**Product:** a self-closing steel leaf-and-a-half door with its frame, a window and an electric lock. The wide leaf is for daily use, the narrow one for wide loads.

**Who needs it, and why**
- Owners of blocks with shared stairwells, stores and corridors.
- Residents enter with an electronic key and leave without one. Caretakers sometimes move furniture through.

**Volume**
- 800 a year, made to order, as openings differ.

**Where it fits (reference opening)**
- The frame measures 1,212 mm wide and 2,100 mm high over its face.
- A side wall meets the frame's right edge, square to it, on the outside.
- Both leaves open outward.

**Passage**
- Wide leaf alone: 800 mm clear, as access rules ask.
- Both leaves open: at least 900 mm clear.
- Headroom: 2,000 mm.
- Threshold: no higher than 20 mm, for trolleys.
- The window shows faces at eye heights from 1,500 to 1,750 mm. Its glass must be safe when broken.

**Security**
- Shut and locked, either leaf withstands an outward pull of 1,000 N.
- Cutting the hinges must not free a shut leaf.
- Nothing that holds the glass can be undone from outside.
- The narrow leaf can be released only once the wide one is open, without tools.

**Lock and power**
- It accepts the building's contact keys, whose socket has an M16 x 1 thread.
- 230 V mains. A short mains failure must not unlock the door; complete loss of power must.
- From inside, one push frees the door. A separate emergency control must work even if the electronics fail.

**Use and fitting**
- The wide leaf closes and locks unaided from fully open.
- The outside faces rain. Draughts and water are kept out all round.
- No leaf weighs more than 75 kg, so that two fitters can hang it.

## Design

**Dividing the width**

The frame is 1,212 mm wide, and its right edge touches a side wall. I make the left casing 60 mm and the right one 24 mm, which leaves 1,128 mm between the jambs. Three gaps of 4 mm bring that down to 1,116 mm of leaf.

Two equal leaves would be 558 mm each, and one alone could never pass 800 mm. A single leaf of 1,120 mm would pass it, but at the weight per width I reach below it comes to about 82 kg, over the 75 kg limit. So the leaves are unequal. An open leaf still stands about 60 mm into the passage, and the strip that covers the meeting gap takes another 22 mm. The wide leaf therefore needs at least 882 mm. I choose 902 mm, and the side leaf gets 214 mm.

The right casing can hardly be narrower. At 90 degrees the side leaf stands 39 mm from the wall, and a 36 mm floor stop has to fit between them. Without that stop the leaf would hit the wall at about 100 degrees. The wide leaf has its own stop at 100 degrees, where its inner handle has swung clear of the passage.

**A leaf that is stiff and can still be lifted**

Each leaf is a 50 mm box: a front skin folded back at its upright edges, and a rear skin nested inside it and seam welded. Channels close the ends, two uprights flank the window, and rock wool fills the rest.

The closed box matters because the lock holds the leaf at the top while people pull at mid-height. A pull of 1,000 N on the handle, 744 mm from the hinge line, twists the leaf with 744 N m over the 950 mm up to the lock. For a closed section of 902 x 50 mm in 1.52 mm sheet the torsion constant is about 6.1 million mm4, so the free edge moves 1 to 2 mm. An open tray of the same sheet has only about 1,200 mm4 and would simply wring. The window takes a third of the width, so the true movement will be larger and needs a test.

Both skins are 1.52 mm galvanised steel and weigh about 43 kg together (0.9 x 2.02 m, twice, with folds, less the window). The whole leaf comes to about 66 kg. Skins of 2 mm would add 14 kg and break the limit. The frame is 1.9 mm mild steel, with a galvanised sill.

The hinges are bought weld-on barrels, three a leaf, welded to the faces of casing and leaf. Butt hinges would put two plates into a 4 mm gap and need recesses in thin folded edges. The leaf's weight puts only 66 x 9.81 x 0.45 / 1.62 = 180 N of side load on the top and bottom pins.

Their barrels can be sawn off from outside, so two 12.7 mm steel studs in each hinge edge reach 10 mm into holes in the jamb. The head, 4 mm above, stops a shut leaf from being lifted off.

**Holding and freeing it**

An electric strike needs a latch in one leaf, a keeper in the other and wiring across the narrow leaf's hinges, and a latch under load can jam. An electromagnet has nothing to jam, and it lets go when its current stops. I choose a 12 V, 2.7 kN magnet under the head, with its armature on the wide leaf.

A 1,000 N pull at the handle asks 1,000 x 744 / 733 = 1,015 N of the magnet. At its full 2.7 kN, acting 24 mm below the head, the magnet tries to tip about its front edge. Its two M6 screws, 13 mm behind that edge, then carry 2.5 kN each, or 124 MPa. They thread into a 7.94 mm plate inside the head, and ribs beside it lead the pull to two wall anchors.

The supply has a standby battery. A contact key or the exit button signals the controller, which cuts the current. The button's second contact and a latching emergency release also break the magnet's own lead, so neither depends on the electronics. The key reader sits in the left casing, 776 mm from the handle. On the leaf it would be nearer to hand, but its cable would then cross the hinges in a loop, which bulges out of the top hinge corner and leaves somewhat under 800 mm to pass there. Only the key's two wires can be reached from outside, and bridging them frees nothing.

The side leaf has two bought flush bolts, one up and one down, with levers in the meeting edge, where the shut wide leaf covers them. Half a turn moves a bolt 19 mm, and 12 mm of it stands in head or sill. The bolts share a 1,000 N pull on the leaf's free edge. Between them the leaf works as a 2 m beam: 500 N m on about 15,000 mm3 gives 33 MPa.

The handles are 22 mm tube bent to a bow, welded on pads with a channel behind each. Taken as a plain beam of 211 mm, the tube sees 1,000 x 211 / 4 / 474 = 111 MPa.

**Rain, draughts and the closer**

The sill is a low folded saddle, 13 mm high under the leaves and 15 mm at its crest. Its top falls 2 degrees outward. Lip seals run behind the leaves at the head and meeting strip, beside them at the jambs and under them at the foot. Lips in different planes leave holes where they meet, so sponge pads join them at the corners. The side leaf's buffer is round and tapers, and seals that ran up to it would leave slits of up to 0.8 mm, so another pad is stretched over it. The armature is the wide leaf's shut stop, and shims behind it set the squeeze.

I estimate that seals, pads and hinges take about 14 N m in the last degrees. An EN 4 closer set to 26 N m leaves a margin for stiffer sponge, and costs the user at least 35 N at the handle, plus the closer's own friction.

**Window**

The pane is 6.4 mm laminated glass between foam gaskets, held by mitred box-tube rims. The outer rim is welded on, and the inner one is screwed from the room. The view is 268 x 368 mm, centred 1,630 mm up.

**Making and assembling it**

At 800 a year in varying sizes, no press die pays. Sheet parts are laser cut and folded on a brake, mostly at one 3 mm inside radius, with holes clear of the folds. Strips and beads are sawn from stock; studs are turned. Most threads go into thick backing plates. Hinges, bolts, closer, glass and electrics are bought.

The frame is welded with its plates and the key cable's conduit inside. Each front skin receives its channels, plates and studs; the inside is primed, the wool goes in and the rear skin closes it. The finished leaves are then shimmed in the frame and the hinges welded on whole, so that their pins line up. After that the leaves come off for powder coating, glazing, fittings and seals. The coated frame gets its key reader and cable before it leaves the works. Reader and conduit reach deeper than the left casing's 12 mm return, so the wall must leave at least 14 mm free beside the jamb's back edge there, or be chased. On site the frame is anchored, the leaves are lowered on their pins while open, and the magnet, closer and electrics follow.

**Check against the brief**

The model below doesn't yet have one change that this list calls for, the sunk magnet and closer under headroom, and that holds up its release.

- Frame 1,212 x 2,100 mm: met.
- Clear width, wide leaf: met. Fully open, its inner corner stands 124 mm from the frame's left edge, and the strip over the meeting gap begins at 944 mm, which leaves 944 - 124 = 820 mm.
- Clear width, both leaves: met, 991 mm.
- Headroom: **missed**. It is 1,957 mm under the magnet and about 1,980 mm under the closer's arm. That is the price of a simple surface magnet. The bare head leaves only 1,957 + 48 = 2,005 mm, so a shear magnet sunk into the head must replace this one, and a closer concealed in the leaf's top edge the present one. Both then lie on the rainy side of the head seal, so the top gap must be sealed in front of them. Release under a pull and closing force are then to be tested, and the leaf needs another shut stop.
- Threshold: met, 15 mm.
- Window: met, 1,446 to 1,814 mm. Laminated glass holds together when broken.
- 1,000 N pull: the present magnet, its screws, the handle and the side leaf have margin on paper. The magnet has 2,700 N for the 1,015 N asked. The screws' 124 MPa stands against a yield of 640 MPa in class 8.8, the handle's 111 MPa against 235 MPa, and the side leaf's 33 MPa against a tensile strength of 270 MPa. The whole leaf, with its window and the sunk magnet, is to be tested.
- Cut hinges: if the leaf slides across its 4 mm gap, the studs still reach 10 - 4 = 6 mm into the jamb, so on paper they hold it; to be tested with a pry bar.
- Glass fixings: met, all on the room side.
- Side leaf release: met, as the shut wide leaf covers both levers, and a finger turns them.
- Contact key: met, M16 x 1 reader.
- Power and exit: met by the circuit. Battery time and release are to be tested.
- Closing unaided: to be tested.
- Rain and draughts: to be tested. The corner pads are squeezed only 22% at their front edge.
- Mass: met as drawn, about 66 kg for the heavier leaf. That leaves 9 kg for the concealed closer and the sunk magnet's armature, whose mass must be added up before release.
- 800 a year: suits laser, brake and welding jigs.

Two more trade-offs remain. The bolt slots cannot be adjusted on site, and a damaged handle has to be cut off.

design.py (build123d, millimetres) builds the pieces and their assembly, and ends with product, the parts list, where each made piece names the folder of its shop programs. Its other words: bodies: what moves as one, the first standing still; joins: how the copies of a body hold; joints: a tree, each at 0 in the pose drawn; stops: copies that meet at the end of a range; loops: pins that close a linkage; cables: drawn only; order: each copy with the way it comes from, and how far; show: about six seconds of the product at work; stands: false if it is held, hung or bolted down; mounted: what a wall, door or bench holds; yearly: how many are made in a year; spec: the ratings, loads, sizes and flows of such a product. Part 1 of 2:

FILE: design.py
"""Steel leaf-and-a-half door with a vision panel, a closer and an electromagnetic lock."""
from math import acos, asin, cos, degrees, radians, sin, tan

from build123d import *


# Stock
SHIM, SKIN, FRAME_T, PLATE, THICK, HEAVY = 0.76, 1.52, 1.9, 3.04, 4.76, 7.94  # sheet gauges
BEND_R = 3  # inside radius, or one thickness in plate
BAR_W, BAR_T = 31.75, 4  # flat bar behind the hinges
CLEAR = {4: 4.5, 5: 5.5, 6: 6.6, 8: 9, 12: 13}  # clearance holes, ISO 273

# Frame; the casing's face is y = 0, and the right casing is narrow for a door in a corner
HEIGHT, CASING, CASING_R, GAP = 2100, 60, 24, 4
LEAF_W, SIDE_W = 902, 214
LEAF_X = CASING + GAP
SIDE_X = LEAF_X + LEAF_W + GAP
OPEN_X, OPEN_Z = SIDE_X + SIDE_W + GAP, HEIGHT - CASING
WIDTH, JAMB_H = OPEN_X + CASING_R, OPEN_Z + 7  # the corners are butt welded and ground flush
RETURN, REBATE, STOP, DEPTH = 12, 56, 20, 110  # frame section
JAMB_BACK, HEAD_BACK, NOTCH_Y = 24, 40, 52
SOFFIT_Y, SOFFIT_Z = (REBATE + DEPTH) / 2, OPEN_Z - STOP
SILL_H, SILL_BEVEL, SILL_RAMP = 13, 45, 25  # a low saddle with sloping sides, bedded in mortar
SILL_FALL = 2  # the tread drains outward, and is SILL_H high under the leaves' middle
ANCHOR_Z, STRAP_X, STRAP_W, CAP_D = (120, 360, 1100, 1720), 16, 40, 20
HEAD_RIB_H, RIB_R = 35, 3.5  # the ribs' corners clear the bends

# Leaves
LEAF_T, LAP, FLANGE, SKIRT_LIP = 50, 12, 25, 6
MID, CORE = LEAF_T / 2, LEAF_T - 2 * SKIN
SKIRT_Z, BOTTOM, TOP = 10, SILL_H + GAP, OPEN_Z - GAP - SKIN  # the skirt clears an uneven floor, and a cap lies on the skins' top edges
INSET, TONGUE_W, WELD_GAP = 6.5, 24, 0.3  # a channel's flanges clear the skins' bends, and a tongue of its web runs on
TOP_RIB_H = 72
STRIP_Y, STRIP_Z, STRIP_L = 21, 60, 1940  # hinge strips
STUD_Z, STUD_D, STUD_L, STUD_TIP, SPIGOT_D, SPIGOT_L, STUD_HOLE = (650, 1300), 12.7, 14, 2, 8, 8, 18
CONDUIT_D, CONDUIT_WALL, CONDUIT_R = 12.7, 1, 52  # the conduit keeps the key's cable clear of packers and joint filler
JOGGLE, ASTRAGAL_LAP = 30, 24  # the astragal's slope, and its reach to each side of the meeting gap

# Seals: a foot and a sponge lip, which bends by a third of its height under about 3 N a metre
SEAL_FOOT, SEAL_LIP, SEAL_T, SEAL_Y = 10, 13, 1.5, 44
STOP_SEAL_H, GAP_SEAL_H = 1.5 * (REBATE - LEAF_T), 1.5 * GAP  # free, behind the leaves and beside or under them
BUFFER_X, BUFFER_D = SIDE_X + 30, 10  # the side leaf lies on this buffer when its bolts line up

# Pads of soft sponge, which gives a quarter under about 10 kPa; the lips are cut a little long, and butt on them
CORNER_W, CORNER_L, CORNER_T, BUTT = 12, 22, 5, 0.5  # under each corner of a leaf: it shuts the rear drain, and leaves the front one open
CORNER_X = [x + at for x, w in ((LEAF_X, LEAF_W), (SIDE_X, SIDE_W)) for at in (CORNER_W / 2, w - CORNER_W / 2)]
END_PAD_T, END_PAD_H, END_PAD_Z = 8, 15, (BOTTOM - CORNER_T, SOFFIT_Z - 10)  # at the astragal's ends: one presses on the tread, one on the head seal's lip
WEDGE_X, WEDGE_T = 5.5, REBATE - LEAF_T + BUTT  # beside each of these a wedge is pushed in behind the side leaf, on wet adhesive
BUFFER_PAD_L, BUFFER_PAD_H = 20, 13  # round the side leaf's buffer: it closes the slits between that and the head's seals
HEAD_PAD_L, HEAD_PAD_H = 26, 20  # in each top corner of the rebate: the leaf's edge presses it, and it joins the jamb's seal to the head's

# Hinges
HINGE_Z, HINGE_D, HINGE_L, HINGE_Y = (240, 1582, 1862), 20, 140, -13
HINGE_X = (CASING + GAP / 2, OPEN_X - GAP / 2)
BEARING_D, BEARING_H, BARREL_CHAMFER = 19, 5, 1.5
BARREL_L = (HINGE_L - BEARING_H) / 2
HEEL, HEEL_W = Vector(GAP / 2 + 7, -HINGE_Y), 5  # a barrel is drop-shaped, and a flat of its heel is welded to the face of casing or leaf
HEEL_ANGLE = HEEL.get_angle(Vector(0, 1))
BORE_D, BORE_L, PIN_D, PIN_L, NIPPLE_D, HINGE_PLATE_L = 12, 44, 11.9, 42, 6, 180

# Vision panel
WINDOW_X, WINDOW_Z = LEAF_X + LEAF_W / 2, 1630
RIM_W, RIM_H, SURROUND = 300, 400, 30
BEAD_W, BEAD_DEPTH, BEAD_WALL, BEAD_R = 15.875, 25.4, 1.5, 3
CUT_W, CUT_H, PANE_W, PANE_H, PANE_T = RIM_W + 4, RIM_H + 4, RIM_W - 4, RIM_H - 4, 6.4
GASKET_T, GASKET_SET, GASKET_W = 3, 2, 13  # foam, free and squeezed
BEAD_Y = MID - PANE_T / 2 - GASKET_SET - BEAD_DEPTH / 2
BLOCK_W, BLOCK_H, BLOCK_L = 8, (CUT_H - PANE_H) / 2, 50
GLAZING_X, GLAZING_Z, CLINCH_D = (RIM_W + SURROUND) / 2, (-170, 0, 170), 5.4
GLAZING_HOLES = [(s * GLAZING_X, z) for s in (-1, 1) for z in GLAZING_Z]

# Handles and reader
HANDLE_X, HANDLE_Z, HANDLE_TILT = 806, 1048, 20  # a second handle faces the room
HANDLE_D, HANDLE_WALL, HANDLE_R, HANDLE_RISE = 22.225, 1.5, 140, 48
PAD_W, PAD_L, PAD_AT = 36, 66, 112
RAIL_X, RAIL_AT, VENT_D = WINDOW_X + CUT_W / 2 + FLANGE, PAD_AT * cos(radians(HANDLE_TILT)), 4  # a channel lies behind each pad
PLUG_D, PLUG_X = 6, (-70, 0, 70, 135)  # plug welds from the rear skin to these channels, filled and ground flush
READER_X, READER_Z, READER_W, READER_H = CASING / 2, 898, 42, 60  # in the left casing, so that no cable crosses the hinges
READER_HOLES = [(x, z) for x in (-15, 15) for z in (-24, 24)]
SOCKET_D, SOCKET_CLEAR, PANEL_NUT_T = 16, 24, 3  # M16 x 1 panel fitting

# Rock wool slabs (width, foot, top)
BAY_W, WOOL_Z, WOOL_TOP = 255, BOTTOM + FLANGE, 1960
BAYS = [WINDOW_X + s * ((CUT_W + BAY_W) / 2 + FLANGE) for s in (-1, 1)]
BATTS = {"Hinge wool": (BAY_W, WOOL_Z, WOOL_TOP), "Low wool": (BAY_W, WOOL_Z, HANDLE_Z - RAIL_AT),
         "Handle wool": (BAY_W, HANDLE_Z - RAIL_AT + FLANGE, HANDLE_Z + RAIL_AT - FLANGE), "Lock wool": (BAY_W, HANDLE_Z + RAIL_AT, WOOL_TOP),
         "Middle wool": (CUT_W, WOOL_Z, WINDOW_Z - CUT_H / 2 - FLANGE),
         "Top wool": (CUT_W, WINDOW_Z + CUT_H / 2 + FLANGE, WOOL_TOP), "Side wool": (SIDE_W - 56, WOOL_Z, TOP - FLANGE)}

# Lever flush bolts to ANSI A156.16 (face 1 x 6 3/4 in, throw 3/4 in, rod 12 in): x into the meeting edge, z from the pivot toward the tip
FACE_W, FACE_L, EAR_T, EAR_L, EAR_AT, SINK_D = 25.4, 171.5, 3.5, 20, 76, 9
CASE_W, CASE_L, CASE_DEPTH, CUP_W, CUP_L = 24, 130, 28, 20, 124  # the cup takes a finger at each end of the lever
BOLT_X, BOLT_AT, THROW, BOLT_D, BOLT_HEAD_L, BOLT_TIP, ROD_D, BOLT_BORE, ENGAGE = 19, 305, 19, 12.7, 50, 2, 8, 13.2, 12
PIVOT_X, CRANK, STOP_Z, ARM_W, LEVER_L, LEVER_T, DOWEL = 5, THROW / 2, 20, 9, 40, 8, 4
ROD_Z, ROD_NUT_L = CRANK + 16, 12
BOLT_PIVOTS = (OPEN_Z + ENGAGE - THROW - BOLT_AT, SILL_H - ENGAGE + THROW + BOLT_AT)
TAB_Z = [z + s * EAR_AT for z in BOLT_PIVOTS for s in (-1, 1)]

# Lock, closer and electrics, all on the inner side
MAGNET_X, MAGNET_L, MAGNET_H, MAGNET_T, MAGNET_HOLES = 795, 250, 48, 26, (-110, 110)
ARMATURE_L, ARMATURE_T, RUBBER_D, RUBBER_T, RUBBER_SET, GUIDE_PINS = 180, 12, 30, 4, 3.3, (-70, 70)
WASHER_Y = LEAF_T + 2 * SHIM  # shims are added or left out to set the seals' squeeze
POLE_Y, MAGNET_Z = WASHER_Y + RUBBER_SET + ARMATURE_T, SOFFIT_Z - MAGNET_H / 2
MAGNET_Y, MAGNET_PLATE_L, BACKING_H, BACKING_T, GUIDE_DEPTH = POLE_Y + MAGNET_T / 2, MAGNET_L + 20, 25.4, 19.05, 8
HEAD_ANCHOR_X = [MAGNET_X + s * ((MAGNET_PLATE_L + STRAP_W) / 2 + 1) for s in (-1, 1)]
FITTING_Z, CLOSER_X, HEAD_GLAND_X, CONTROLLER_X, SUPPLY_X, EARTH_X = 2050, 280, 590, 740, 930, 1065
CONTROLLER_L, SUPPLY_L, BOX_H, BOX_T, LUG_T, EARTH_LUG_T, EARTH_LUG_L = 100, 170, 46, 34, 3, 0.8, 14
CLOSER_HOLES = [(x, z) for x in (-84, 84) for z in (-9.5, 9.5)]  # the closer's 168 x 19 pattern
CLOSER_SCREWS = [(CLOSER_X + x, FITTING_Z + z) for x, z in CLOSER_HOLES]
BOX_SCREWS = [(x + s * (l / 2 + 8), FITTING_Z) for x, l in ((CONTROLLER_X, CONTROLLER_L), (SUPPLY_X, SUPPLY_L)) for s in (-1, 1)]
HEAD_PLATE_X, HEAD_PLATE_L = 587, 1000
PINION_Y, ARM_L, ARM_ANGLE, ARM_Z, FOREARM_Z = DEPTH + 30, 280, 60, 2004, 1997
ELBOW_X, ELBOW_Y = CLOSER_X + ARM_L * cos(radians(ARM_ANGLE)), PINION_Y + ARM_L * sin(radians(ARM_ANGLE))
SHOE_Y, SHOE_Z, SHOE_HOLES, SHOE_BACKING_L = LEAF_T + 20, 1984, (-22, 22), 80
FOREARM_L, FOREARM_W = ELBOW_Y - SHOE_Y, 16
GLAND_D, CONDUIT_FOOT, CONDUIT_Z = 12, READER_Z + 80, HEIGHT - CASING / 2  # M12 x 1.5 gland; the conduit lies behind the middle of the casing
CONDUIT_RUN, CONDUIT_RISE, CONDUIT_Y = HEAD_GLAND_X - 60 - READER_X, CONDUIT_Z - CONDUIT_FOOT, FRAME_T + CONDUIT_D / 2
SWITCH_X, BUTTON_Z, RELEASE_Z, SWITCH_L, SWITCH_W = OPEN_X + 4, 1000, 1110, 60, 36  # exit button and emergency release, on the right jamb
SWITCH_SCREWS = [z + s * (SWITCH_L / 2 + 8) for z in (BUTTON_Z, RELEASE_Z) for s in (-1, 1)]
PLUNGER_D, BUTTON_TRAVEL, BUTTON_PLATE_Z = 22, 3, (BUTTON_Z + RELEASE_Z) / 2
TRUNKING_W, TRUNKING_Z, TRUNKING_TOP = 16, RELEASE_Z + 50, SOFFIT_Z - 30

# Floor stops; the side leaf's keeps it off the corner's wall
SWING, SIDE_SWING, FLOOR_STOP_AT, FLOOR_STOP_D, FLOOR_STOP_H = 100, 90, (650, -190), 36, 45

BASE = (Align.CENTER, Align.CENTER, Align.MIN)
HANG = (Align.CENTER, Align.CENTER, Align.MAX)
OUT, IN, UP, DOWN, LEFT, RIGHT = [0, -1, 0], [0, 1, 0], [0, 0, 1], [0, 0, -1], [-1, 0, 0], [1, 0, 0]
TREAD = Plane((0, MID, SILL_H), x_dir=RIGHT, z_dir=Vector(DOWN).rotate(Axis.X, SILL_FALL))  # the sill's top face; its z points into the sheet


# Shapes that several pieces share
def folded(points, t, length):
    """Sheet along z, folded to a mid-line."""
    with BuildPart() as p:
        with BuildSketch():
            with BuildLine():
                FilletPolyline(points, radius=max(BEND_R, t) + t / 2)
            trace(line_width=t)
        extrude(amount=length, dir=(0, 0, 1))
    return p.part


def plate(w, h, t, holes=(), r=2):
    """A flat plate on z = 0 with holes (x, y, d)."""
    with BuildPart() as p:
        with BuildSketch():
            RectangleRounded(w, h, r)
            for x, y, d in holes:
                with Locations((x, y)):
                    Circle(d / 2, mode=Mode.SUBTRACT)
        extrude(amount=t)
    return p.part


def ring(d, bore, h):
    with BuildPart() as p:
        Cylinder(d / 2, h, align=BASE)
        Hole(bore / 2)
    return p.part


def turned(outline):
    """A piece round z, from its outline (radius, z)."""
    with BuildPart() as p:
        with BuildSketch(Plane.XZ):
            Polygon(*outline, align=None)
        revolve(axis=Axis.Z)
    return p.part


def drilled(d, depth):
    """A blind hole down from z = 0, with the drill's point."""
    return turned([(0, 0), (0, -depth - 0.3 * d), (d / 2, -depth), (d / 2, 0)])


def cut_box(x, y, z):
    """The room between two values on each axis, for a notch."""
    return Solid.make_box(*(abs(a - b) for a, b in (x, y, z)), Plane(origin=(min(x), min(y), min(z))))


def bent_tube(*points):
    """Conduit along a line in the plane z = 0."""
    with BuildPart() as p:
        with BuildLine() as path:
            FilletPolyline(points, radius=CONDUIT_R)
        with BuildSketch(Plane(points[0], z_dir=Vector(points[1]) - points[0])):
            Circle(CONDUIT_D / 2)
            Circle(CONDUIT_D / 2 - CONDUIT_WALL, mode=Mode.SUBTRACT)
        sweep(path=path.wire())
    return p.part


def frame_section(casing, back, hand=1):
    """Return, casing, rebate, stop, soffit and back; the rebate's wall is x = 0."""
    h = FRAME_T / 2
    line = [(h - casing, RETURN), (h - casing, h), (-h, h), (-h, REBATE + h), (STOP - h, REBATE + h), (STOP - h, DEPTH - h), (-back, DEPTH - h)]
    return [(hand * x, y) for x, y in line]


def channel(length):
    h, y = SKIN / 2, (CORE - SKIN) / 2
    return folded([(FLANGE, -y), (h, -y), (h, y), (FLANGE, y)], SKIN, length)


def tongued_channel(length, before=INSET):
    """Its web runs on at both ends, to be welded to the leaf's edge or a stiffener's web."""
    back = SKIN + WELD_GAP
    with BuildPart() as p:
        add(channel(length))
        with Locations((SKIN / 2, 0, back - before)):
            Box(SKIN, TONGUE_W, before + length + INSET - 2 * back, align=BASE)
    return p.part


def front_pan(x, w):
    """A leaf's front skin, whose skirt hangs in front of the sill."""
    h, y = SKIN / 2, LEAF_T - SKIN - BEND_R
    with BuildPart() as p:
        with Locations((x, 0, SKIRT_Z)):
            add(folded([(h, y), (h, h), (w - h, h), (w - h, y)], SKIN, TOP - SKIRT_Z))
        add(cut_box((x, x + w), (SKIRT_LIP, LEAF_T), (0, BOTTOM)), mode=Mode.SUBTRACT)
    return p.part


def rear_pan(x, w):
    """A leaf's rear skin, which nests in the front one: it is pushed to the left, and the seam on the right takes up the folds' scatter."""
    left, right, y = 1.5 * SKIN, w - 1.5 * SKIN - 2 * WELD_GAP, LEAF_T - SKIN / 2
    with BuildPart() as p:
        with Locations((x, 0, BOTTOM)):
            add(folded([(left, LEAF_T - LAP), (left, y), (right, y), (right, LEAF_T - LAP)], SKIN, TOP - BOTTOM))
    return p.part


# Frame
def jamb(casing, hand):
    with BuildPart() as p:
        add(folded(frame_section(casing, JAMB_BACK, hand), FRAME_T, JAMB_H))
        with BuildSketch(Plane.YZ):
            with Locations(*[(STRIP_Y, z) for z in STUD_Z]):
                Circle(STUD_HOLE / 2)
            with Locations(*[(SOFFIT_Y, z) for z in ANCHOR_Z]):
                Circle(CAP_D / 2)
        extrude(amount=STOP, both=True, mode=Mode.SUBTRACT)
    return p.part


def make_left_jamb():
    with BuildPart() as p:
        add(jamb(CASING, 1))
        with BuildSketch(Plane.XZ):
            with Locations((READER_X - CASING, READER_Z)):
                Circle(SOCKET_CLEAR / 2)
                with Locations(*READER_HOLES):
                    Circle(CLEAR[4] / 2)
        extrude(amount=-FRAME_T, mode=Mode.SUBTRACT)
    return p.part


def make_right_jamb():
    with BuildPart() as p:
        add(jamb(CASING_R, -1))
        with Locations(*[Plane.XZ.offset(-DEPTH) * Pos(SWITCH_X - OPEN_X, z) for z in SWITCH_SCREWS]):
            Hole(CLEAR[4] / 2, FRAME_T)
    return p.part


def make_head():
    with BuildPart() as p:
        with Locations(Pos(0, 0, OPEN_Z) * Rot(0, 90, 0)):
            add(folded(frame_section(CASING, HEAD_BACK), FRAME_T, WIDTH))
        for end, wall, s in ((0, CASING, 1), (WIDTH, OPEN_X, -1)):  # notched over the jambs
            add(cut_box((end, wall), (0, DEPTH), (SOFFIT_Z, JAMB_H)), mode=Mode.SUBTRACT)
            add(cut_box((end, wall + s * STOP), (NOTCH_Y, DEPTH), (SOFFIT_Z, JAMB_H)), mode=Mode.SUBTRACT)
        add(cut_box((0, CASING - JAMB_BACK), (NOTCH_Y, DEPTH), (JAMB_H, HEIGHT)), mode=Mode.SUBTRACT)
        with BuildSketch(Plane.XY.offset(SOFFIT_Z)):
            with Locations((SIDE_X + BOLT_X, MID)):
                SlotOverall(BOLT_BORE + 4, BOLT_BORE + 0.3)
            with Locations(*[(MAGNET_X + x, MAGNET_Y) for x in MAGNET_HOLES]):
                Circle(CLEAR[6] / 2)
            with Locations(*[(x, SOFFIT_Y) for x in HEAD_ANCHOR_X]):
                Circle(CAP_D / 2)
        extrude(amount=STOP + FRAME_T, mode=Mode.SUBTRACT)
        with BuildSketch(Plane.XZ.offset(-DEPTH)):
            for x, z, d in HEAD_THREADS:
                with Locations((x, z)):
                    Circle(CLEAR[d] / 2)
        extrude(amount=FRAME_T, mode=Mode.SUBTRACT)
    return p.part


def make_sill():
    h, fall, line = FRAME_T / 2, tan(radians(SILL_FALL)), []
    for y, s, a in ((0, 1, radians(SILL_BEVEL)), (DEPTH, -1, radians(SILL_RAMP))):
        drop, toe = SILL_H - h * cos(a), y + s * h * sin(a)
        run = (drop - h + (toe - MID) * fall) / (s * tan(a) - fall)
        line += [(drop, toe), (drop - s * run * tan(a), toe + run)][::s]
    with BuildPart() as p:
        with Locations(Pos(CASING, 0, SILL_H) * Rot(0, 90, 0)):
            add(folded(line, FRAME_T, OPEN_X - CASING))
        for wall, s in ((CASING, 1), (OPEN_X, -1)):  # notched round the stops
            add(cut_box((wall, wall + s * STOP), (NOTCH_Y, DEPTH), (0, BOTTOM)), mode=Mode.SUBTRACT)
        with BuildSketch(TREAD):  # the floor is drilled under this slot, to take grit
            with Locations((SIDE_X + BOLT_X, 0)):
                SlotOverall(BOLT_BORE + 4, BOLT_BORE + 0.3)
        extrude(amount=FRAME_T, both=True, mode=Mode.SUBTRACT)
    return p.part


HEAD_THREADS = [(x, z, 5) for x, z in CLOSER_SCREWS] + [(x, z, 4) for x, z in BOX_SCREWS] + [(EARTH_X, FITTING_Z, 4)]
HEAD_THREADS += [(HEAD_GLAND_X, FITTING_Z, GLAND_D)]
TAPPED = {  # holes (x, y, thread) in the backing plates
    "Head plate": [(x - HEAD_PLATE_X, z - FITTING_Z, d) for x, z, d in HEAD_THREADS],
    "Magnet plate": [(x, 0, 6) for x in MAGNET_HOLES],
    "Button plate": [(0, z - BUTTON_PLATE_Z, 4) for z in SWITCH_SCREWS],
    "Reader backing": [(x, z, 4) for x, z in READER_HOLES],
    "Shoe backing": [(x, 0, 5) for x in SHOE_HOLES],
}


def make_head_plate():
    return plate(HEAD_PLATE_L, 44, HEAVY, TAPPED["Head plate"])


def make_magnet_plate():
    return plate(MAGNET_PLATE_L, 34, HEAVY, TAPPED["Magnet plate"])


def make_button_plate():
    return plate(22, RELEASE_Z - BUTTON_Z + 100, THICK, TAPPED["Button plate"])


def make_conduit():
    """Leads the reader's cable up the left jamb and along the head, past the closer."""
    return bent_tube((0, 0), (0, CONDUIT_RISE), (CONDUIT_RUN, CONDUIT_RISE))


def make_reader_backing():
    """Narrow enough to clear the casing's bends."""
    return plate(READER_W + 4, READER_H + 10, THICK, TAPPED["Reader backing"] + [(0, 0, SOCKET_CLEAR)])


def make_anchor_strap():
    return plate(DEPTH - 2 * FRAME_T, STRAP_W, PLATE, [(SOFFIT_Y - DEPTH / 2, 0, 11)])  # for a 10 mm frame anchor


def make_head_rib():
    """Fills the head's section, and takes the magnet's pull up to an anchor strap."""
    t, back = FRAME_T, DEPTH - FRAME_T - HEAVY
    with BuildPart() as p:
        with BuildSketch() as s:
            Polygon((t, t), (REBATE + t, t), (REBATE + t, t - STOP), (back, t - STOP), (back, HEAD_RIB_H), (t, HEAD_RIB_H), align=None)
            fillet(s.vertices(), RIB_R)
        extrude(amount=PLATE)
    return p.part


def make_hinge_plate():
    with BuildPart() as p:
        Box(BAR_T, BAR_W, HINGE_PLATE_L)
    return p.part

# Leaves
def make_front_skin():
    with BuildPart() as p:
        add(front_pan(LEAF_X, LEAF_W))
        with BuildSketch(Plane.XZ):
            with Locations((WINDOW_X, WINDOW_Z)):
                Rectangle(CUT_W, CUT_H)
        extrude(amount=-SKIN, mode=Mode.SUBTRACT)
        with Locations(*[Plane.YZ * Pos(STRIP_Y, z, LEAF_X) for z in STUD_Z]):
            Hole((SPIGOT_D + 0.5) / 2, SKIN)
    return p.part

def make_rear_skin():
    """It closes the leaf blind, so the holes over threads in the front half are cut wide."""
    screws = [(WINDOW_X + x, WINDOW_Z + z, 4) for x, z in GLAZING_HOLES] + [(ELBOW_X + x, SHOE_Z, 5) for x in SHOE_HOLES]
    screws += [(MAGNET_X + x, MAGNET_Z, 5) for x in GUIDE_PINS] + [(MAGNET_X, MAGNET_Z, 8)]
    holes = [(x, z, CLEAR[d] + 2) for x, z, d in screws]
    holes += [(HANDLE_X + x, HANDLE_Z + s * (RAIL_AT - (FLANGE + BEND_R + SKIN) / 2), PLUG_D) for x in PLUG_X for s in (-1, 1)]
    with BuildPart() as p:
        add(rear_pan(LEAF_X, LEAF_W))
        with BuildSketch(Plane.XZ.offset(-LEAF_T)):
            with Locations((WINDOW_X, WINDOW_Z)):
                Rectangle(CUT_W, CUT_H)
            for x, z, d in holes:
                with Locations((x, z)):
                    Circle(d / 2)
        extrude(amount=SKIN, mode=Mode.SUBTRACT)
    return p.part


def make_side_front_skin():
    with BuildPart() as p:
        add(front_pan(SIDE_X, SIDE_W))
        with BuildSketch(Plane.YZ.offset(SIDE_X)):  # mortises for the flush bolts
            with Locations(*[(MID, z) for z in BOLT_PIVOTS]):
                Rectangle(FACE_W + 0.6, FACE_L + 1)
        extrude(amount=SKIN, mode=Mode.SUBTRACT)
        with Locations(*[Plane.YZ * Pos(STRIP_Y, z, SIDE_X + SIDE_W) for z in STUD_Z]):
            Hole((SPIGOT_D + 0.5) / 2, SKIN)
    return p.part


def make_side_rear_skin():
    return rear_pan(SIDE_X, SIDE_W)


def make_top_cap():
    """Shuts a leaf against water from above; the bottom channel's open corners drain it."""
    return plate(LEAF_W, LEAF_T, SKIN, r=BEND_R + SKIN)


def make_side_cap():
    return plate(SIDE_W, LEAF_T, SKIN, [(BOLT_X - SIDE_W / 2, 0, BOLT_BORE + 1)], r=BEND_R + SKIN)


def make_end_channel():
    return tongued_channel(LEAF_W - 2 * INSET)


def make_side_channel():
    with BuildPart() as p:
        add(tongued_channel(SIDE_W - 2 * INSET))
        with Locations(Plane.YZ * Pos(0, BOLT_X - INSET)):
            Hole((BOLT_BORE + 1) / 2, SKIN)
    return p.part


def make_trimmer():
    return channel(CUT_W)


STIFFENER_HOLES = [(GLAZING_X - CUT_W / 2, WINDOW_Z + z - BOTTOM - FLANGE) for z in GLAZING_Z]


def make_stiffener():
    with BuildPart() as p:
        add(channel(TOP - BOTTOM - 2 * FLANGE))
        with Locations(*[Plane.XZ * Pos(x, z) for x, z in STIFFENER_HOLES]):  # clinch nuts behind, plug welds in front
            Hole(CLINCH_D / 2, LEAF_T)
    return p.part


def make_hinge_strip():
    with BuildPart() as p:
        Box(BAR_T, BAR_W, STRIP_L, align=BASE)
        with Locations(*[Plane.YZ * Pos(0, z - STRIP_Z) for z in STUD_Z]):
            Hole((SPIGOT_D + 0.2) / 2, BAR_T)
    return p.part


def make_stud():
    with BuildPart() as p:
        Cylinder(STUD_D / 2, STUD_L - 2 * STUD_TIP, align=BASE)
        with Locations((0, 0, STUD_L)):
            Cone(STUD_D / 2, STUD_D / 2 - STUD_TIP, 2 * STUD_TIP, align=HANG)
        Cylinder(SPIGOT_D / 2, SPIGOT_L, align=HANG)
        chamfer(p.edges().sort_by(Axis.Z)[0], 0.5)
    return p.part


def make_handle_backing():
    return tongued_channel(LEAF_X + LEAF_W - INSET - RAIL_X, FLANGE)


def make_top_rib():
    """Fills the leaf's section, and takes a backing's load up into the top channel."""
    a, b = CORE / 2, CORE / 2 - SKIN
    with BuildPart() as p:
        with BuildSketch() as s:
            Polygon((-a, -TOP_RIB_H), (a, -TOP_RIB_H), (a, -FLANGE), (b, -FLANGE), (b, -SKIN), (-b, -SKIN), (-b, -FLANGE), (-a, -FLANGE), align=None)
            fillet(s.vertices().group_by(Axis.Y)[-1], RIB_R)
        extrude(amount=THICK)
    return p.part


def make_armature_backing():
    with BuildPart() as p:
        Box(ARMATURE_L, BACKING_H, BACKING_T, align=HANG)
        Hole(8 / 2)
        with Locations(*[(x, 0) for x in GUIDE_PINS]):
            add(drilled(CLEAR[5], GUIDE_DEPTH), mode=Mode.SUBTRACT)
    return p.part


def make_shoe_backing():
    return plate(SHOE_BACKING_L, 40, HEAVY, TAPPED["Shoe backing"])


def make_astragal():
    """Along z, with the middle of the meeting gap at x = 0."""
    h, lap, run = FRAME_T / 2, ASTRAGAL_LAP, (REBATE - LEAF_T) / tan(radians(JOGGLE))
    return folded([(-lap, REBATE + h), (lap, REBATE + h), (lap + run, LEAF_T + h), (lap + 38, LEAF_T + h)], FRAME_T, SOFFIT_Z - GAP - BOTTOM)


SEALS = {  # free height, and both ends
    "Jamb seal": (GAP_SEAL_H, SILL_H, OPEN_Z - HEAD_PAD_H + BUTT), "Astragal seal": (STOP_SEAL_H, END_PAD_Z[0] + END_PAD_H - BUTT, END_PAD_Z[1] + BUTT),
    "Head seal": (STOP_SEAL_H, CASING + GAP_SEAL_H - BUTT, BUFFER_X - BUFFER_PAD_L / 2 + BUTT),
    "Side head seal": (STOP_SEAL_H, BUFFER_X + BUFFER_PAD_L / 2 - BUTT, OPEN_X - GAP_SEAL_H + BUTT),
    "Sill seal": (GAP_SEAL_H, LEAF_X + CORNER_W - BUTT, LEAF_X + LEAF_W - CORNER_W + BUTT),
    "Side sill seal": (GAP_SEAL_H, SIDE_X + CORNER_W - BUTT, SIDE_X + SIDE_W - CORNER_W + BUTT),
}


def seal_section(h):
    """The foot lies on y = 0; the lip rises from its edge at x = 0."""
    a = asin((h - SEAL_T) / SEAL_LIP)
    tip, crotch = SEAL_LIP * cos(a), (SEAL_T + 0.5 * cos(a)) / sin(a)
    return [(0, 0), (SEAL_FOOT, 0), (SEAL_FOOT, SEAL_T), (crotch, SEAL_T), (crotch, SEAL_T + 0.5), (tip + SEAL_T * sin(a), h - SEAL_T * cos(a)), (tip, h), (0, SEAL_T)]


def make_seal(name):
    h, start, end = SEALS[name]
    with BuildPart() as p:
        with BuildSketch():
            Polygon(*seal_section(h), align=None)
        extrude(amount=(end - start) / 2, both=True)
    return p.part


def make_corner_pad():
    with BuildPart() as p:
        Box(CORNER_W, CORNER_L, CORNER_T, align=HANG)
    return p.part


def make_head_pad():
    """As thick as the jamb's seal is high; the stop is y = 0, and the head z = 0."""
    with BuildPart() as p:
        Box(GAP_SEAL_H, HEAD_PAD_L, HEAD_PAD_H, align=(Align.CENTER, Align.MAX, Align.MAX))
    return p.part


def make_buffer_pad():
    """Its hole is smaller than the buffer, and stretches over it; 8 mm strip, drawn as the shut leaf presses it."""
    return plate(BUFFER_PAD_L, BUFFER_PAD_H, REBATE - LEAF_T, [(0, 0, BUFFER_D - 2)], r=1)


def make_astragal_pad():
    """Plugs the duct behind the active leaf and the meeting gap, whose middle is x = 0; the astragal is y = 0."""
    with BuildPart() as p:
        with Locations((-ASTRAGAL_LAP, 0, 0)):
            Box(ASTRAGAL_LAP + WEDGE_X + BUTT, END_PAD_T, END_PAD_H, align=(Align.MIN, Align.MAX, Align.MIN))
    return p.part


def make_astragal_wedge():
    """Plugs the rest of the duct, out to the joggle's toe."""
    tip = ASTRAGAL_LAP + WEDGE_T / tan(radians(JOGGLE))
    with BuildPart() as p:
        with BuildSketch():
            Polygon((WEDGE_X, 0), (WEDGE_X, -WEDGE_T), (tip, -WEDGE_T), (ASTRAGAL_LAP, 0), align=None)
        extrude(amount=END_PAD_H)
    return p.part


def make_wool(name):
    w, foot, top = BATTS[name]
    with BuildPart() as p:
        with Locations((0, MID, foot)):
            Box(w, CORE, top - foot, align=BASE)
    return p.part


# Handles and vision panel
def make_handle():
    with BuildPart() as p:
        with BuildSketch():
            with Locations((0, HANDLE_RISE)):
                Circle(HANDLE_D / 2)
                Circle(HANDLE_D / 2 - HANDLE_WALL, mode=Mode.SUBTRACT)
        revolve(axis=Axis((0, HANDLE_RISE - HANDLE_R, 0), (1, 0, 0)))
        split(bisect_by=Plane.XZ, keep=Keep.BOTTOM)
        chamfer([e for foot in p.faces().filter_by(Plane.XZ) for e in foot.outer_wire().edges()], 0.25)  # deburred for the weld
    return p.part


def make_handle_pad():
    return plate(PAD_W, PAD_L, PLATE, [(0, 0, VENT_D)])  # vents the tube while it is welded on


def make_reader_plate():
    return plate(READER_W, READER_H, PLATE, [(0, 0, SOCKET_D + 0.3)] + [(x, z, CLEAR[4]) for x, z in READER_HOLES])


def surround(t, holes=()):
    with BuildPart() as p:
        add(plate(RIM_W + 2 * SURROUND, RIM_H + 2 * SURROUND, t, holes, r=1))
        Box(RIM_W, RIM_H, t, align=BASE, mode=Mode.SUBTRACT)
    return p.part


def make_outer_surround():
    return surround(FRAME_T)


def make_inner_surround():
    return surround(PLATE, [(x, z, CLEAR[4] + 1) for x, z in GLAZING_HOLES])


def make_bead(length):
    """Box tube along z, mitred toward +x."""
    with BuildPart() as p:
        with BuildSketch():
            RectangleRounded(BEAD_W, BEAD_DEPTH, BEAD_R)
            offset(amount=-BEAD_WALL, mode=Mode.SUBTRACT)
        extrude(amount=length / 2, both=True)
        for s in (-1, 1):
            split(bisect_by=Plane((0, 0, s * (length - BEAD_W) / 2), z_dir=(1, 0, s)), keep=Keep.BOTTOM)
    return p.part


def make_gasket():
    with BuildPart() as p:
        with BuildSketch():
            RectangleRounded(PANE_W, PANE_H, 2)
            RectangleRounded(PANE_W - 2 * GASKET_W, PANE_H - 2 * GASKET_W, 1, mode=Mode.SUBTRACT)
        extrude(amount=GASKET_T)
    return p.part


def make_setting_block():
    with BuildPart() as p:
        Box(BLOCK_L, BLOCK_W, BLOCK_H, align=BASE)
    return p.part


# Seats of the flush bolts and the armature
def make_bolt_tab():
    h = THICK / 2
    with BuildPart() as p:
        with Locations((0, 0, -EAR_L / 2)):
            add(folded([(EAR_T + h, MID + 10), (EAR_T + h, SKIN + h), (30, SKIN + h)], THICK, EAR_L))
        with Locations(Plane.YZ * Pos(MID, 0, EAR_T)):
            Hole(4 / 2, THICK)
    return p.part


def make_bolt_guide():
    return plate(26, 32, THICK, [(0, 0, BOLT_BORE)])


def make_armature_washer():
    return ring(RUBBER_D, CLEAR[8], RUBBER_T)


def make_armature_shim():
    return ring(RUBBER_D, CLEAR[8], SHIM)


# Bought parts, by their outsides
def make_pan_screw(d, length):
    head, h = {4: (8, 3.1), 5: (9.5, 3.7)}[d]
    with BuildPart() as p:
        Cylinder(head / 2, h, align=BASE)
        fillet(p.edges().sort_by(Axis.Z)[-1], h / 2)
        Cylinder(d / 2, length, align=HANG)
        with Locations((0, 0, h)), PolarLocations(0, 2, angular_range=180):
            Box(d, d / 5, h / 2, align=HANG, mode=Mode.SUBTRACT)
    return p.part


def make_sunk_screw(d, length):
    return turned([(0, -length), (d / 2, -length), (d / 2, -0.62 * d), (1.12 * d, 0), (0, 0)])


def make_cap_screw(d, length):
    return turned([(0, -length), (d / 2, -length), (d / 2, 0), (5, 0), (5, d), (0, d)])


def barrel():
    """Its heel points along +y."""
    r, tip = HINGE_D / 2, Vector(0, HEEL.length)
    knee = tip + Vector(HEEL_W, 0).rotate(Axis.Z, -HEEL_ANGLE)
    root = (knee.normalized() * r).rotate(Axis.Z, -degrees(acos(r / knee.length)))
    with BuildPart() as p:
        with BuildSketch():
            Circle(r)
            Polygon(root, knee, tip, (-knee.X, knee.Y), (-root.X, root.Y), align=None)
        extrude(amount=BARREL_L)
        chamfer(p.edges().group_by(Axis.Z)[-1], BARREL_CHAMFER)
    return p.part


def make_hinge_pintle():
    with BuildPart() as p:
        add(barrel(), rotation=(0, 180, 0))
        Cylinder(PIN_D / 2, PIN_L, align=BASE)
        chamfer(p.edges().sort_by(Axis.Z)[-1], BARREL_CHAMFER)
    return p.part


def make_hinge_socket():
    """A way leads from the flush grease nipple in its top down to pin and bearing."""
    r, cup = BORE_D / 2, NIPPLE_D / 2
    with BuildPart() as p:
        add(barrel())
        add(turned([(0, 0), (r + 1, 0), (r, 1), (r, BORE_L), (1, BORE_L), (1, BARREL_L - 2), (cup, BARREL_L), (0, BARREL_L)]), mode=Mode.SUBTRACT)
    return p.part


def make_bolt_case():
    with BuildPart() as p:
        Box(CASE_DEPTH, CASE_W, CASE_L, align=(Align.MIN, Align.CENTER, Align.CENTER))
        Box(EAR_T, FACE_W, FACE_L, align=(Align.MIN, Align.CENTER, Align.CENTER))
        with BuildSketch(Plane.YZ):
            RectangleRounded(CUP_W, CUP_L, 6)
        extrude(amount=CASE_DEPTH - 2, mode=Mode.SUBTRACT)
        with BuildSketch(Plane.XZ.offset(CUP_W / 2)):  # the lever's pivot and stops
            with Locations((PIVOT_X, 0), *[(PIVOT_X + (ARM_W + DOWEL) / 2, s * STOP_Z) for s in (-1, 1)]):
                Circle(DOWEL / 2)
        extrude(amount=-(CUP_W + LEVER_T) / 2)
        with Locations(Plane.XZ.offset(CUP_W / 2) * Pos(PIVOT_X, 0)):  # the pivot's shoulder keeps the lever against the yoke
            Cylinder(ARM_W / 2, (CUP_W - LEVER_T) / 2 - 0.1, align=HANG)
        with Locations((BOLT_X, 0, CASE_L / 2)):
            Hole(ROD_D / 2 + 0.1, CASE_L - CUP_L)
        with Locations(*[Pos(0, 0, s * EAR_AT) * Rot(0, -90, 0) for s in (-1, 1)]):
            CounterSinkHole(CLEAR[4] / 2, SINK_D / 2, EAR_T, 90)
    return p.part


def make_bolt_lever():
    """Half a turn carries its crank pin from one dead centre to the other."""
    r, neck = ARM_W / 2, STOP_Z + 5
    with BuildPart() as p:
        with BuildSketch():
            with Locations((0, CRANK)):
                Circle(r)
            Polygon((r, CRANK), (-r, CRANK), (-r, -neck), (-2, -LEVER_L), (2, -LEVER_L), (r, -neck), align=None)
        extrude(amount=LEVER_T / 2, both=True)
        Hole(DOWEL / 2 + 0.05)
        with Locations((0, CRANK)):
            Cylinder(DOWEL / 2, CUP_W / 2 - 1, align=HANG)
    return p.part


def make_bolt_slider():
    """A yoke on the crank pin, with a nut for the rod."""
    near, far = LEVER_T / 2 + 0.2, CUP_W / 2 - 0.2
    with BuildPart() as p:
        with BuildSketch(Plane.XZ.offset(-far)):
            with Locations((BOLT_X, ROD_Z)):
                Rectangle(ROD_D + 2, ROD_Z - CRANK, align=(Align.CENTER, Align.MAX))
            SlotCenterPoint(((PIVOT_X + BOLT_X) / 2, CRANK), (PIVOT_X, CRANK), ARM_W)
            SlotCenterPoint((PIVOT_X + CRANK / 2, CRANK), (PIVOT_X, CRANK), DOWEL + 0.1, mode=Mode.SUBTRACT)
        extrude(amount=far - near)
        with Locations((BOLT_X, 0, ROD_Z)):
            Box(ROD_D + 2, 2 * far, ROD_NUT_L, align=BASE)
            Cylinder(ROD_D / 2, ROD_NUT_L, align=BASE, mode=Mode.SUBTRACT)
    return p.part


def make_bolt():
    r, tip = BOLT_D / 2, BOLT_AT + THROW
    return turned([(0, ROD_Z), (ROD_D / 2, ROD_Z), (ROD_D / 2, tip - BOLT_HEAD_L), (r, tip - BOLT_HEAD_L), (r, tip - BOLT_TIP), (r - BOLT_TIP, tip), (0, tip)])


def make_buffer():
    r, h = BUFFER_D / 2, REBATE - LEAF_T
    return turned([(0, 0), (0, -h), (r - 0.8, -h), (r, 0)])


def make_floor_stop():
    with BuildPart() as p:
        Cylinder(FLOOR_STOP_D / 2, FLOOR_STOP_H, align=BASE)
        fillet(p.edges().sort_by(Axis.Z)[-1], 4)
    return p.part


def make_clinch_nut():
    return turned([(2, -0.9), (CLINCH_D / 2, -0.9), (CLINCH_D / 2, 0), (3.95, 0), (3.95, 2), (2, 2)])


def make_gland():
    return turned([(3, -8), (6, -8), (6, 0), (8.4, 0), (8.4, 16), (6, 22), (3, 22)])


def make_anchor_cap():
    r = CAP_D / 2
    return turned([(0, 1.5), (r + 1, 1.5), (r + 2, 0), (r - 0.1, 0), (r - 0.1, -FRAME_T), (r + 0.4, -FRAME_T), (r - 0.5, -8), (r - 1.2, -8), (r - 1.2, 0), (0, 0)])


def make_pane():
    return plate(PANE_W, PANE_H, PANE_T, r=1)


def make_key_contact():
    r = SOCKET_D / 2
    return turned([(0, -16), (r, -16), (r, 0), (11, 0), (11, 4), (8.5, 4), (8.5, 1), (4, 1), (4, 2), (0, 2)])


def make_switch_box():
    with BuildPart() as p:
        add(make_box(SWITCH_L, SWITCH_W))
        with Locations((0, 0, BOX_T)):
            Hole(PLUNGER_D / 2 + 0.1, 2 * BUTTON_TRAVEL)
    return p.part


def make_plunger():
    with BuildPart() as p:
        with Locations((0, 0, BOX_T - BUTTON_TRAVEL)):
            Cylinder(PLUNGER_D / 2, 2 * BUTTON_TRAVEL, align=BASE)
    return p.part

def make_trunking():
    with BuildPart() as p:
        with BuildSketch():
            RectangleRounded(TRUNKING_W, TRUNKING_W, 1.5)
            offset(amount=-1, mode=Mode.SUBTRACT)
        extrude(amount=TRUNKING_TOP - TRUNKING_Z)
    return p.part

def make_panel_nut():
    with BuildPart() as p:
        with BuildSketch():
            RegularPolygon(19 / 2, 6, major_radius=False)
            Circle(SOCKET_D / 2, mode=Mode.SUBTRACT)
        extrude(amount=-PANEL_NUT_T)
    return p.part


def make_earth_lug():
    with BuildPart() as p:
        add(ring(9, 4.3, EARTH_LUG_T))
        add(cut_box((-2, 2), (3, EARTH_LUG_L), (0, EARTH_LUG_T)))
        add(cut_box((-2, 2), (EARTH_LUG_L / 2, EARTH_LUG_L), (0, 4)))
    return p.part


def make_magnet():
    with BuildPart() as p:
        Box(MAGNET_L, MAGNET_T, MAGNET_H)
        with Locations(*[Pos(x, 0, -MAGNET_H / 2) * Rot(180, 0, 0) for x in MAGNET_HOLES]):
            CounterBoreHole(CLEAR[6] / 2, 5.5, 8)
    return p.part


def make_armature():
    with BuildPart() as p:
        Box(ARMATURE_L, 38, ARMATURE_T, align=HANG)
        CounterSinkHole(CLEAR[8] / 2, 9.5, ARMATURE_T, 90)
        with Locations(*[(x, 0, -ARMATURE_T) for x in GUIDE_PINS]):
            Cylinder(2.3, 9, align=HANG)
    return p.part


def make_box(length, width=BOX_H):
    """The case of an electric unit, with a screw lug at each end."""
    with BuildPart() as p:
        add(plate(length + 32, 20, LUG_T, [(s * (length / 2 + 8), 0, CLEAR[4]) for s in (-1, 1)]))
        add(plate(length, width, BOX_T, r=4))
    return p.part


def make_closer_body():
    with BuildPart() as p:
        add(plate(186, BOX_H, 6, [(x, z, CLEAR[5]) for x, z in CLOSER_HOLES]))
        add(plate(146, BOX_H, 60, r=8))
        with Locations(Pos(0, -BOX_H / 2, PINION_Y - DEPTH) * Rot(90, 0, 0)):
            Hole(7.1, 30)
    return p.part


def make_closer_arm():
    """Pinion, arm and elbow pin."""
    with BuildPart() as p:
        with BuildSketch():
            SlotCenterPoint((ARM_L / 2, 0), (0, 0), 22)
        extrude(amount=8)
        Cylinder(7, FITTING_Z - ARM_Z + 30 - BOX_H / 2, align=BASE)
        with Locations((ARM_L, 0, 0)):
            Cylinder(4, ARM_Z - FOREARM_Z + 0.2, align=HANG)
        with Locations((ARM_L, 0, FOREARM_Z - ARM_Z - 0.2)):
            Cylinder(6, 2, align=HANG)
    return p.part


def make_closer_forearm():
    with BuildPart() as p:
        with BuildSketch():
            SlotCenterPoint((0, FOREARM_L / 2), (0, 0), FOREARM_W)
        extrude(amount=6)
        with Locations((0, 0), (0, FOREARM_L)):
            Hole(4.1)
    return p.part


def make_closer_shoe():
    reach, top = SHOE_Y - LEAF_T, FOREARM_Z - SHOE_Z - 0.2
    with BuildPart() as p:
        add(plate(60, 2 * top, 4, [(x, 0, CLEAR[5]) for x in SHOE_HOLES]))
        with Locations((0, top - 3, 0)):
            Box(24, 6, reach + 10, align=BASE)
        with Locations(Pos(0, top, reach) * Rot(-90, 0, 0)):
            add(turned([(0, 0), (4, 0), (4, 6.4), (6, 6.4), (6, 8.4), (0, 8.4)]))
    return p.part


# Places
def front(x, z, y=0):
    """A flat piece or screw that faces outward."""
    return Pos(x, y, z) * Rot(90, 0, 0)


def rear(x, z, y=LEAF_T):
    """A flat piece or screw that faces the room."""
    return front(x, z, y) * Rot(0, 180, 0)


def edge(x, y, z, s=1):
    """A piece whose z points along +x (s = 1) or -x, and whose y is upright."""
    return Pos(x, y, z) * Rot(90, s * 90, 0)


def stuck(name, at, across, out):
    """A seal's place: its lip points across and stands out; None stands for the coordinate along it."""
    middle = sum(SEALS[name][1:]) / 2
    return Location(Plane([middle if v is None else v for v in at], across, Vector(across).cross(Vector(out))))


if __name__ == "__main__":
    jambs = ((CASING, 1), (OPEN_X, -1))  # the rebate's wall, and the way into the opening
    hinges = [(x, z, s) for x, s in zip(HINGE_X, (1, -1)) for z in HINGE_Z]
    bolts = [Pos(SIDE_X, MID, z) * Rot(a, 0, 0) for z, a in zip(BOLT_PIVOTS, (0, 180))]
    across = (Rot(0, 90, 0), Rot(180, 90, 0))  # a channel with its web up, and with its web down
    tilt = Rot(0, HANDLE_TILT, 0)
    grips = [Pos(HANDLE_X, MID, HANDLE_Z) * tilt * Rot(0, 0, a) for a in (180, 0)]
    reader = front(READER_X, READER_Z)
    button, release = (rear(SWITCH_X, z, DEPTH) * Rot(0, 0, 90) for z in (BUTTON_Z, RELEASE_Z))
    rims = [Pos(WINDOW_X, y, WINDOW_Z) for y in (BEAD_Y, LEAF_T - BEAD_Y)]
    backings = ((ELBOW_X, SHOE_BACKING_L), (MAGNET_X, ARMATURE_L))

    hinge_plate, strap, cap, gland = make_hinge_plate(), make_anchor_strap(), make_anchor_cap(), make_gland()
    pintle, socket, race = make_hinge_pintle(), make_hinge_socket(), ring(BEARING_D, BORE_D, BEARING_H / 2)
    end_channel, side_channel, stiffener, trimmer = make_end_channel(), make_side_channel(), make_stiffener(), make_trimmer()
    strip, stud, tab, guide, nut = make_hinge_strip(), make_stud(), make_bolt_tab(), make_bolt_guide(), make_clinch_nut()
    handle, pad, handle_backing = make_handle(), make_handle_pad(), make_handle_backing()
    long_bead, short_bead, gasket, block = make_bead(RIM_H), make_bead(RIM_W), make_gasket(), make_setting_block()
    case, lever, slider, bolt = make_bolt_case(), make_bolt_lever(), make_bolt_slider(), make_bolt()
    m4, short_m4, shim, floor_stop = make_pan_screw(4, 10), make_pan_screw(4, 8), make_armature_shim(), make_floor_stop()
    jamb_seal, head_rib, top_rib = make_seal("Jamb seal"), make_head_rib(), make_top_rib()
    corner_pad, head_pad, astragal_pad, wedge = make_corner_pad(), make_head_pad(), make_astragal_pad(), make_astragal_wedge()

    assembly = Compound(children=[
        Pos(CASING, 0, 0) * make_left_jamb(),  # Left jamb
        Pos(OPEN_X, 0, 0) * make_right_jamb(),  # Right jamb
        make_head(),  # Head
        make_sill(),  # Sill
        *[Pos(x - s * (FRAME_T + BAR_T / 2), STRIP_Y, z) * hinge_plate for x, s in jambs for z in HINGE_Z],  # Hinge plate
        *[edge(x - s * STRAP_X - PLATE * (s > 0), DEPTH / 2, z) * strap for x, s in jambs for z in ANCHOR_Z],  # Anchor strap
        *[Pos(x, DEPTH / 2, OPEN_Z + HEAD_RIB_H) * Rot(0, 0, 90) * strap for x in HEAD_ANCHOR_X],  # Anchor strap
        *[edge(x + (s * (STRAP_W - PLATE) - PLATE) / 2, 0, OPEN_Z) * head_rib for x in HEAD_ANCHOR_X for s in (-1, 1)],  # Head rib
        *[edge(x + s * STOP, SOFFIT_Y, z, s) * cap for x, s in jambs for z in ANCHOR_Z],  # Anchor cap
        *[Pos(x, SOFFIT_Y, SOFFIT_Z) * Rot(180, 0, 0) * cap for x in HEAD_ANCHOR_X],  # Anchor cap
        front(HEAD_PLATE_X, FITTING_Z, DEPTH - FRAME_T) * make_head_plate(),  # Head plate
        Pos(MAGNET_X, MAGNET_Y, SOFFIT_Z + FRAME_T) * make_magnet_plate(),  # Magnet plate
        front(READER_X, CONDUIT_FOOT, CONDUIT_Y) * make_conduit(),  # Conduit
        front(SWITCH_X, BUTTON_PLATE_Z, DEPTH - FRAME_T) * make_button_plate(),  # Button plate
        *[stuck("Jamb seal", (x, SEAL_Y, None), OUT, (s, 0, 0)) * jamb_seal for x, s in jambs],  # Jamb seal
        *[Pos(x + s * GAP_SEAL_H / 2, REBATE, OPEN_Z) * head_pad for x, s in jambs],  # Head pad
        stuck("Head seal", (None, REBATE, OPEN_Z - GAP), DOWN, OUT) * make_seal("Head seal"),  # Head seal
        stuck("Side head seal", (None, REBATE, OPEN_Z - GAP), DOWN, OUT) * make_seal("Side head seal"),  # Side head seal
        rear(BUFFER_X, OPEN_Z - GAP - BUFFER_D / 2, REBATE) * make_buffer(),  # Buffer
        front(BUFFER_X, OPEN_Z - GAP - BUFFER_D / 2, REBATE) * make_buffer_pad(),  # Buffer pad
        stuck("Sill seal", (None, SEAL_Y, BOTTOM), OUT, DOWN) * make_seal("Sill seal"),  # Sill seal
        stuck("Side sill seal", (None, SEAL_Y, BOTTOM), OUT, DOWN) * make_seal("Side sill seal"),  # Side sill seal
        *[Pos(x, LEAF_T - CORNER_L / 2, BOTTOM) * corner_pad for x in CORNER_X],  # Corner pad
        *[Pos(x, HINGE_Y, z - BEARING_H / 2) * Rot(0, 0, s * HEEL_ANGLE) * pintle for x, z, s in hinges],  # Hinge pintle
        *[Pos(x, HINGE_Y, z + BEARING_H / 2) * Rot(0, 0, -s * HEEL_ANGLE) * socket for x, z, s in hinges],  # Hinge socket
        *[Pos(x, HINGE_Y, z - BEARING_H / 2) * race for x, z, s in hinges],  # Bearing lower ring
        *[Pos(x, HINGE_Y, z) * race for x, z, s in hinges],  # Bearing upper ring
        make_front_skin(),  # Front skin
        make_rear_skin(),  # Rear skin
        make_side_front_skin(),  # Side front skin
        make_side_rear_skin(),  # Side rear skin
        Pos(LEAF_X + LEAF_W / 2, MID, TOP) * make_top_cap(),  # Top cap
        Pos(SIDE_X + SIDE_W / 2, MID, TOP) * make_side_cap(),  # Side cap
        *[Pos(LEAF_X + INSET, MID, z) * turn * end_channel for z, turn in zip((TOP, BOTTOM), across)],  # End channel
        *[Pos(SIDE_X + INSET, MID, z) * turn * side_channel for z, turn in zip((TOP, BOTTOM), across)],  # Side channel
        *[Pos(WINDOW_X, MID, BOTTOM + FLANGE) * Rot(0, 0, a) * Pos(CUT_W / 2, 0, 0) * stiffener for a in (180, 0)],  # Stiffener
        *[Pos(WINDOW_X - CUT_W / 2, MID, WINDOW_Z + s * CUT_H / 2) * turn * trimmer for s, turn in zip((-1, 1), across)],  # Trimmer
        *[front(WINDOW_X + x, WINDOW_Z + z, LEAF_T - 2 * SKIN) * nut for x, z in GLAZING_HOLES],  # Clinch nut
        *[Pos(x + s * (GAP + SKIN + BAR_T / 2), STRIP_Y, STRIP_Z) * strip for x, s in jambs],  # Hinge strip
        *[edge(x + s * GAP, STRIP_Y, z, -s) * stud for x, s in jambs for z in STUD_Z],  # Stud
        *[Pos(RAIL_X, MID, HANDLE_Z + s * RAIL_AT) * turn * handle_backing for s, turn in zip((1, -1), across)],  # Handle backing
        *[at * rear(0, z, MID) * pad for at in grips for z in (-PAD_AT, PAD_AT)],  # Handle pad
        *[at * Pos(0, MID + PLATE, 0) * handle for at in grips],  # Handle
        reader * Pos(0, 0, -FRAME_T - THICK) * make_reader_backing(),  # Reader backing
        *[edge(x + s * length / 2, MID, TOP, s) * top_rib for x, length in backings for s in (-1, 1)],  # Top rib
        rear(MAGNET_X, MAGNET_Z, LEAF_T - SKIN) * make_armature_backing(),  # Armature backing
        front(ELBOW_X, SHOE_Z, LEAF_T - SKIN) * make_shoe_backing(),  # Shoe backing
        Pos(BAYS[0], 0, 0) * make_wool("Hinge wool"),  # Hinge wool
        Pos(BAYS[1], 0, 0) * make_wool("Low wool"),  # Low wool
        Pos(BAYS[1], 0, 0) * make_wool("Handle wool"),  # Handle wool
        Pos(BAYS[1], 0, 0) * make_wool("Lock wool"),  # Lock wool
        Pos(WINDOW_X, 0, 0) * make_wool("Middle wool"),  # Middle wool
        Pos(WINDOW_X, 0, 0) * make_wool("Top wool"),  # Top wool
        Pos(SIDE_X + SIDE_W / 2 + 13, 0, 0) * make_wool("Side wool"),  # Side wool
        Pos(SIDE_X - GAP / 2, 0, BOTTOM) * make_astragal(),  # Astragal
        stuck("Astragal seal", (SIDE_X - GAP / 2 - ASTRAGAL_LAP, REBATE, None), RIGHT, OUT) * make_seal("Astragal seal"),  # Astragal seal
        *[Pos(SIDE_X - GAP / 2, REBATE, z) * astragal_pad for z in END_PAD_Z],  # Astragal pad
        *[Pos(SIDE_X - GAP / 2, REBATE, z) * wedge for z in END_PAD_Z],  # Astragal wedge
        front(WINDOW_X, WINDOW_Z) * make_outer_surround(),  # Outer surround
        rear(WINDOW_X, WINDOW_Z) * make_inner_surround(),  # Inner surround
        *[at * Rot(0, a, 0) * Pos((BEAD_W - RIM_W) / 2, 0, 0) * long_bead for at in rims for a in (0, 180)],  # Long bead
        *[at * Rot(0, a, 0) * Pos((BEAD_W - RIM_H) / 2, 0, 0) * short_bead for at in rims for a in (90, 270)],  # Short bead
        rear(WINDOW_X, WINDOW_Z, MID - PANE_T / 2) * make_pane(),  # Pane
        front(WINDOW_X, WINDOW_Z, MID - PANE_T / 2) * gasket,  # Gasket
        rear(WINDOW_X, WINDOW_Z, MID + PANE_T / 2) * gasket,  # Gasket
        *[Pos(WINDOW_X + s * PANE_W / 4, MID, WINDOW_Z - CUT_H / 2) * block for s in (-1, 1)],  # Setting block
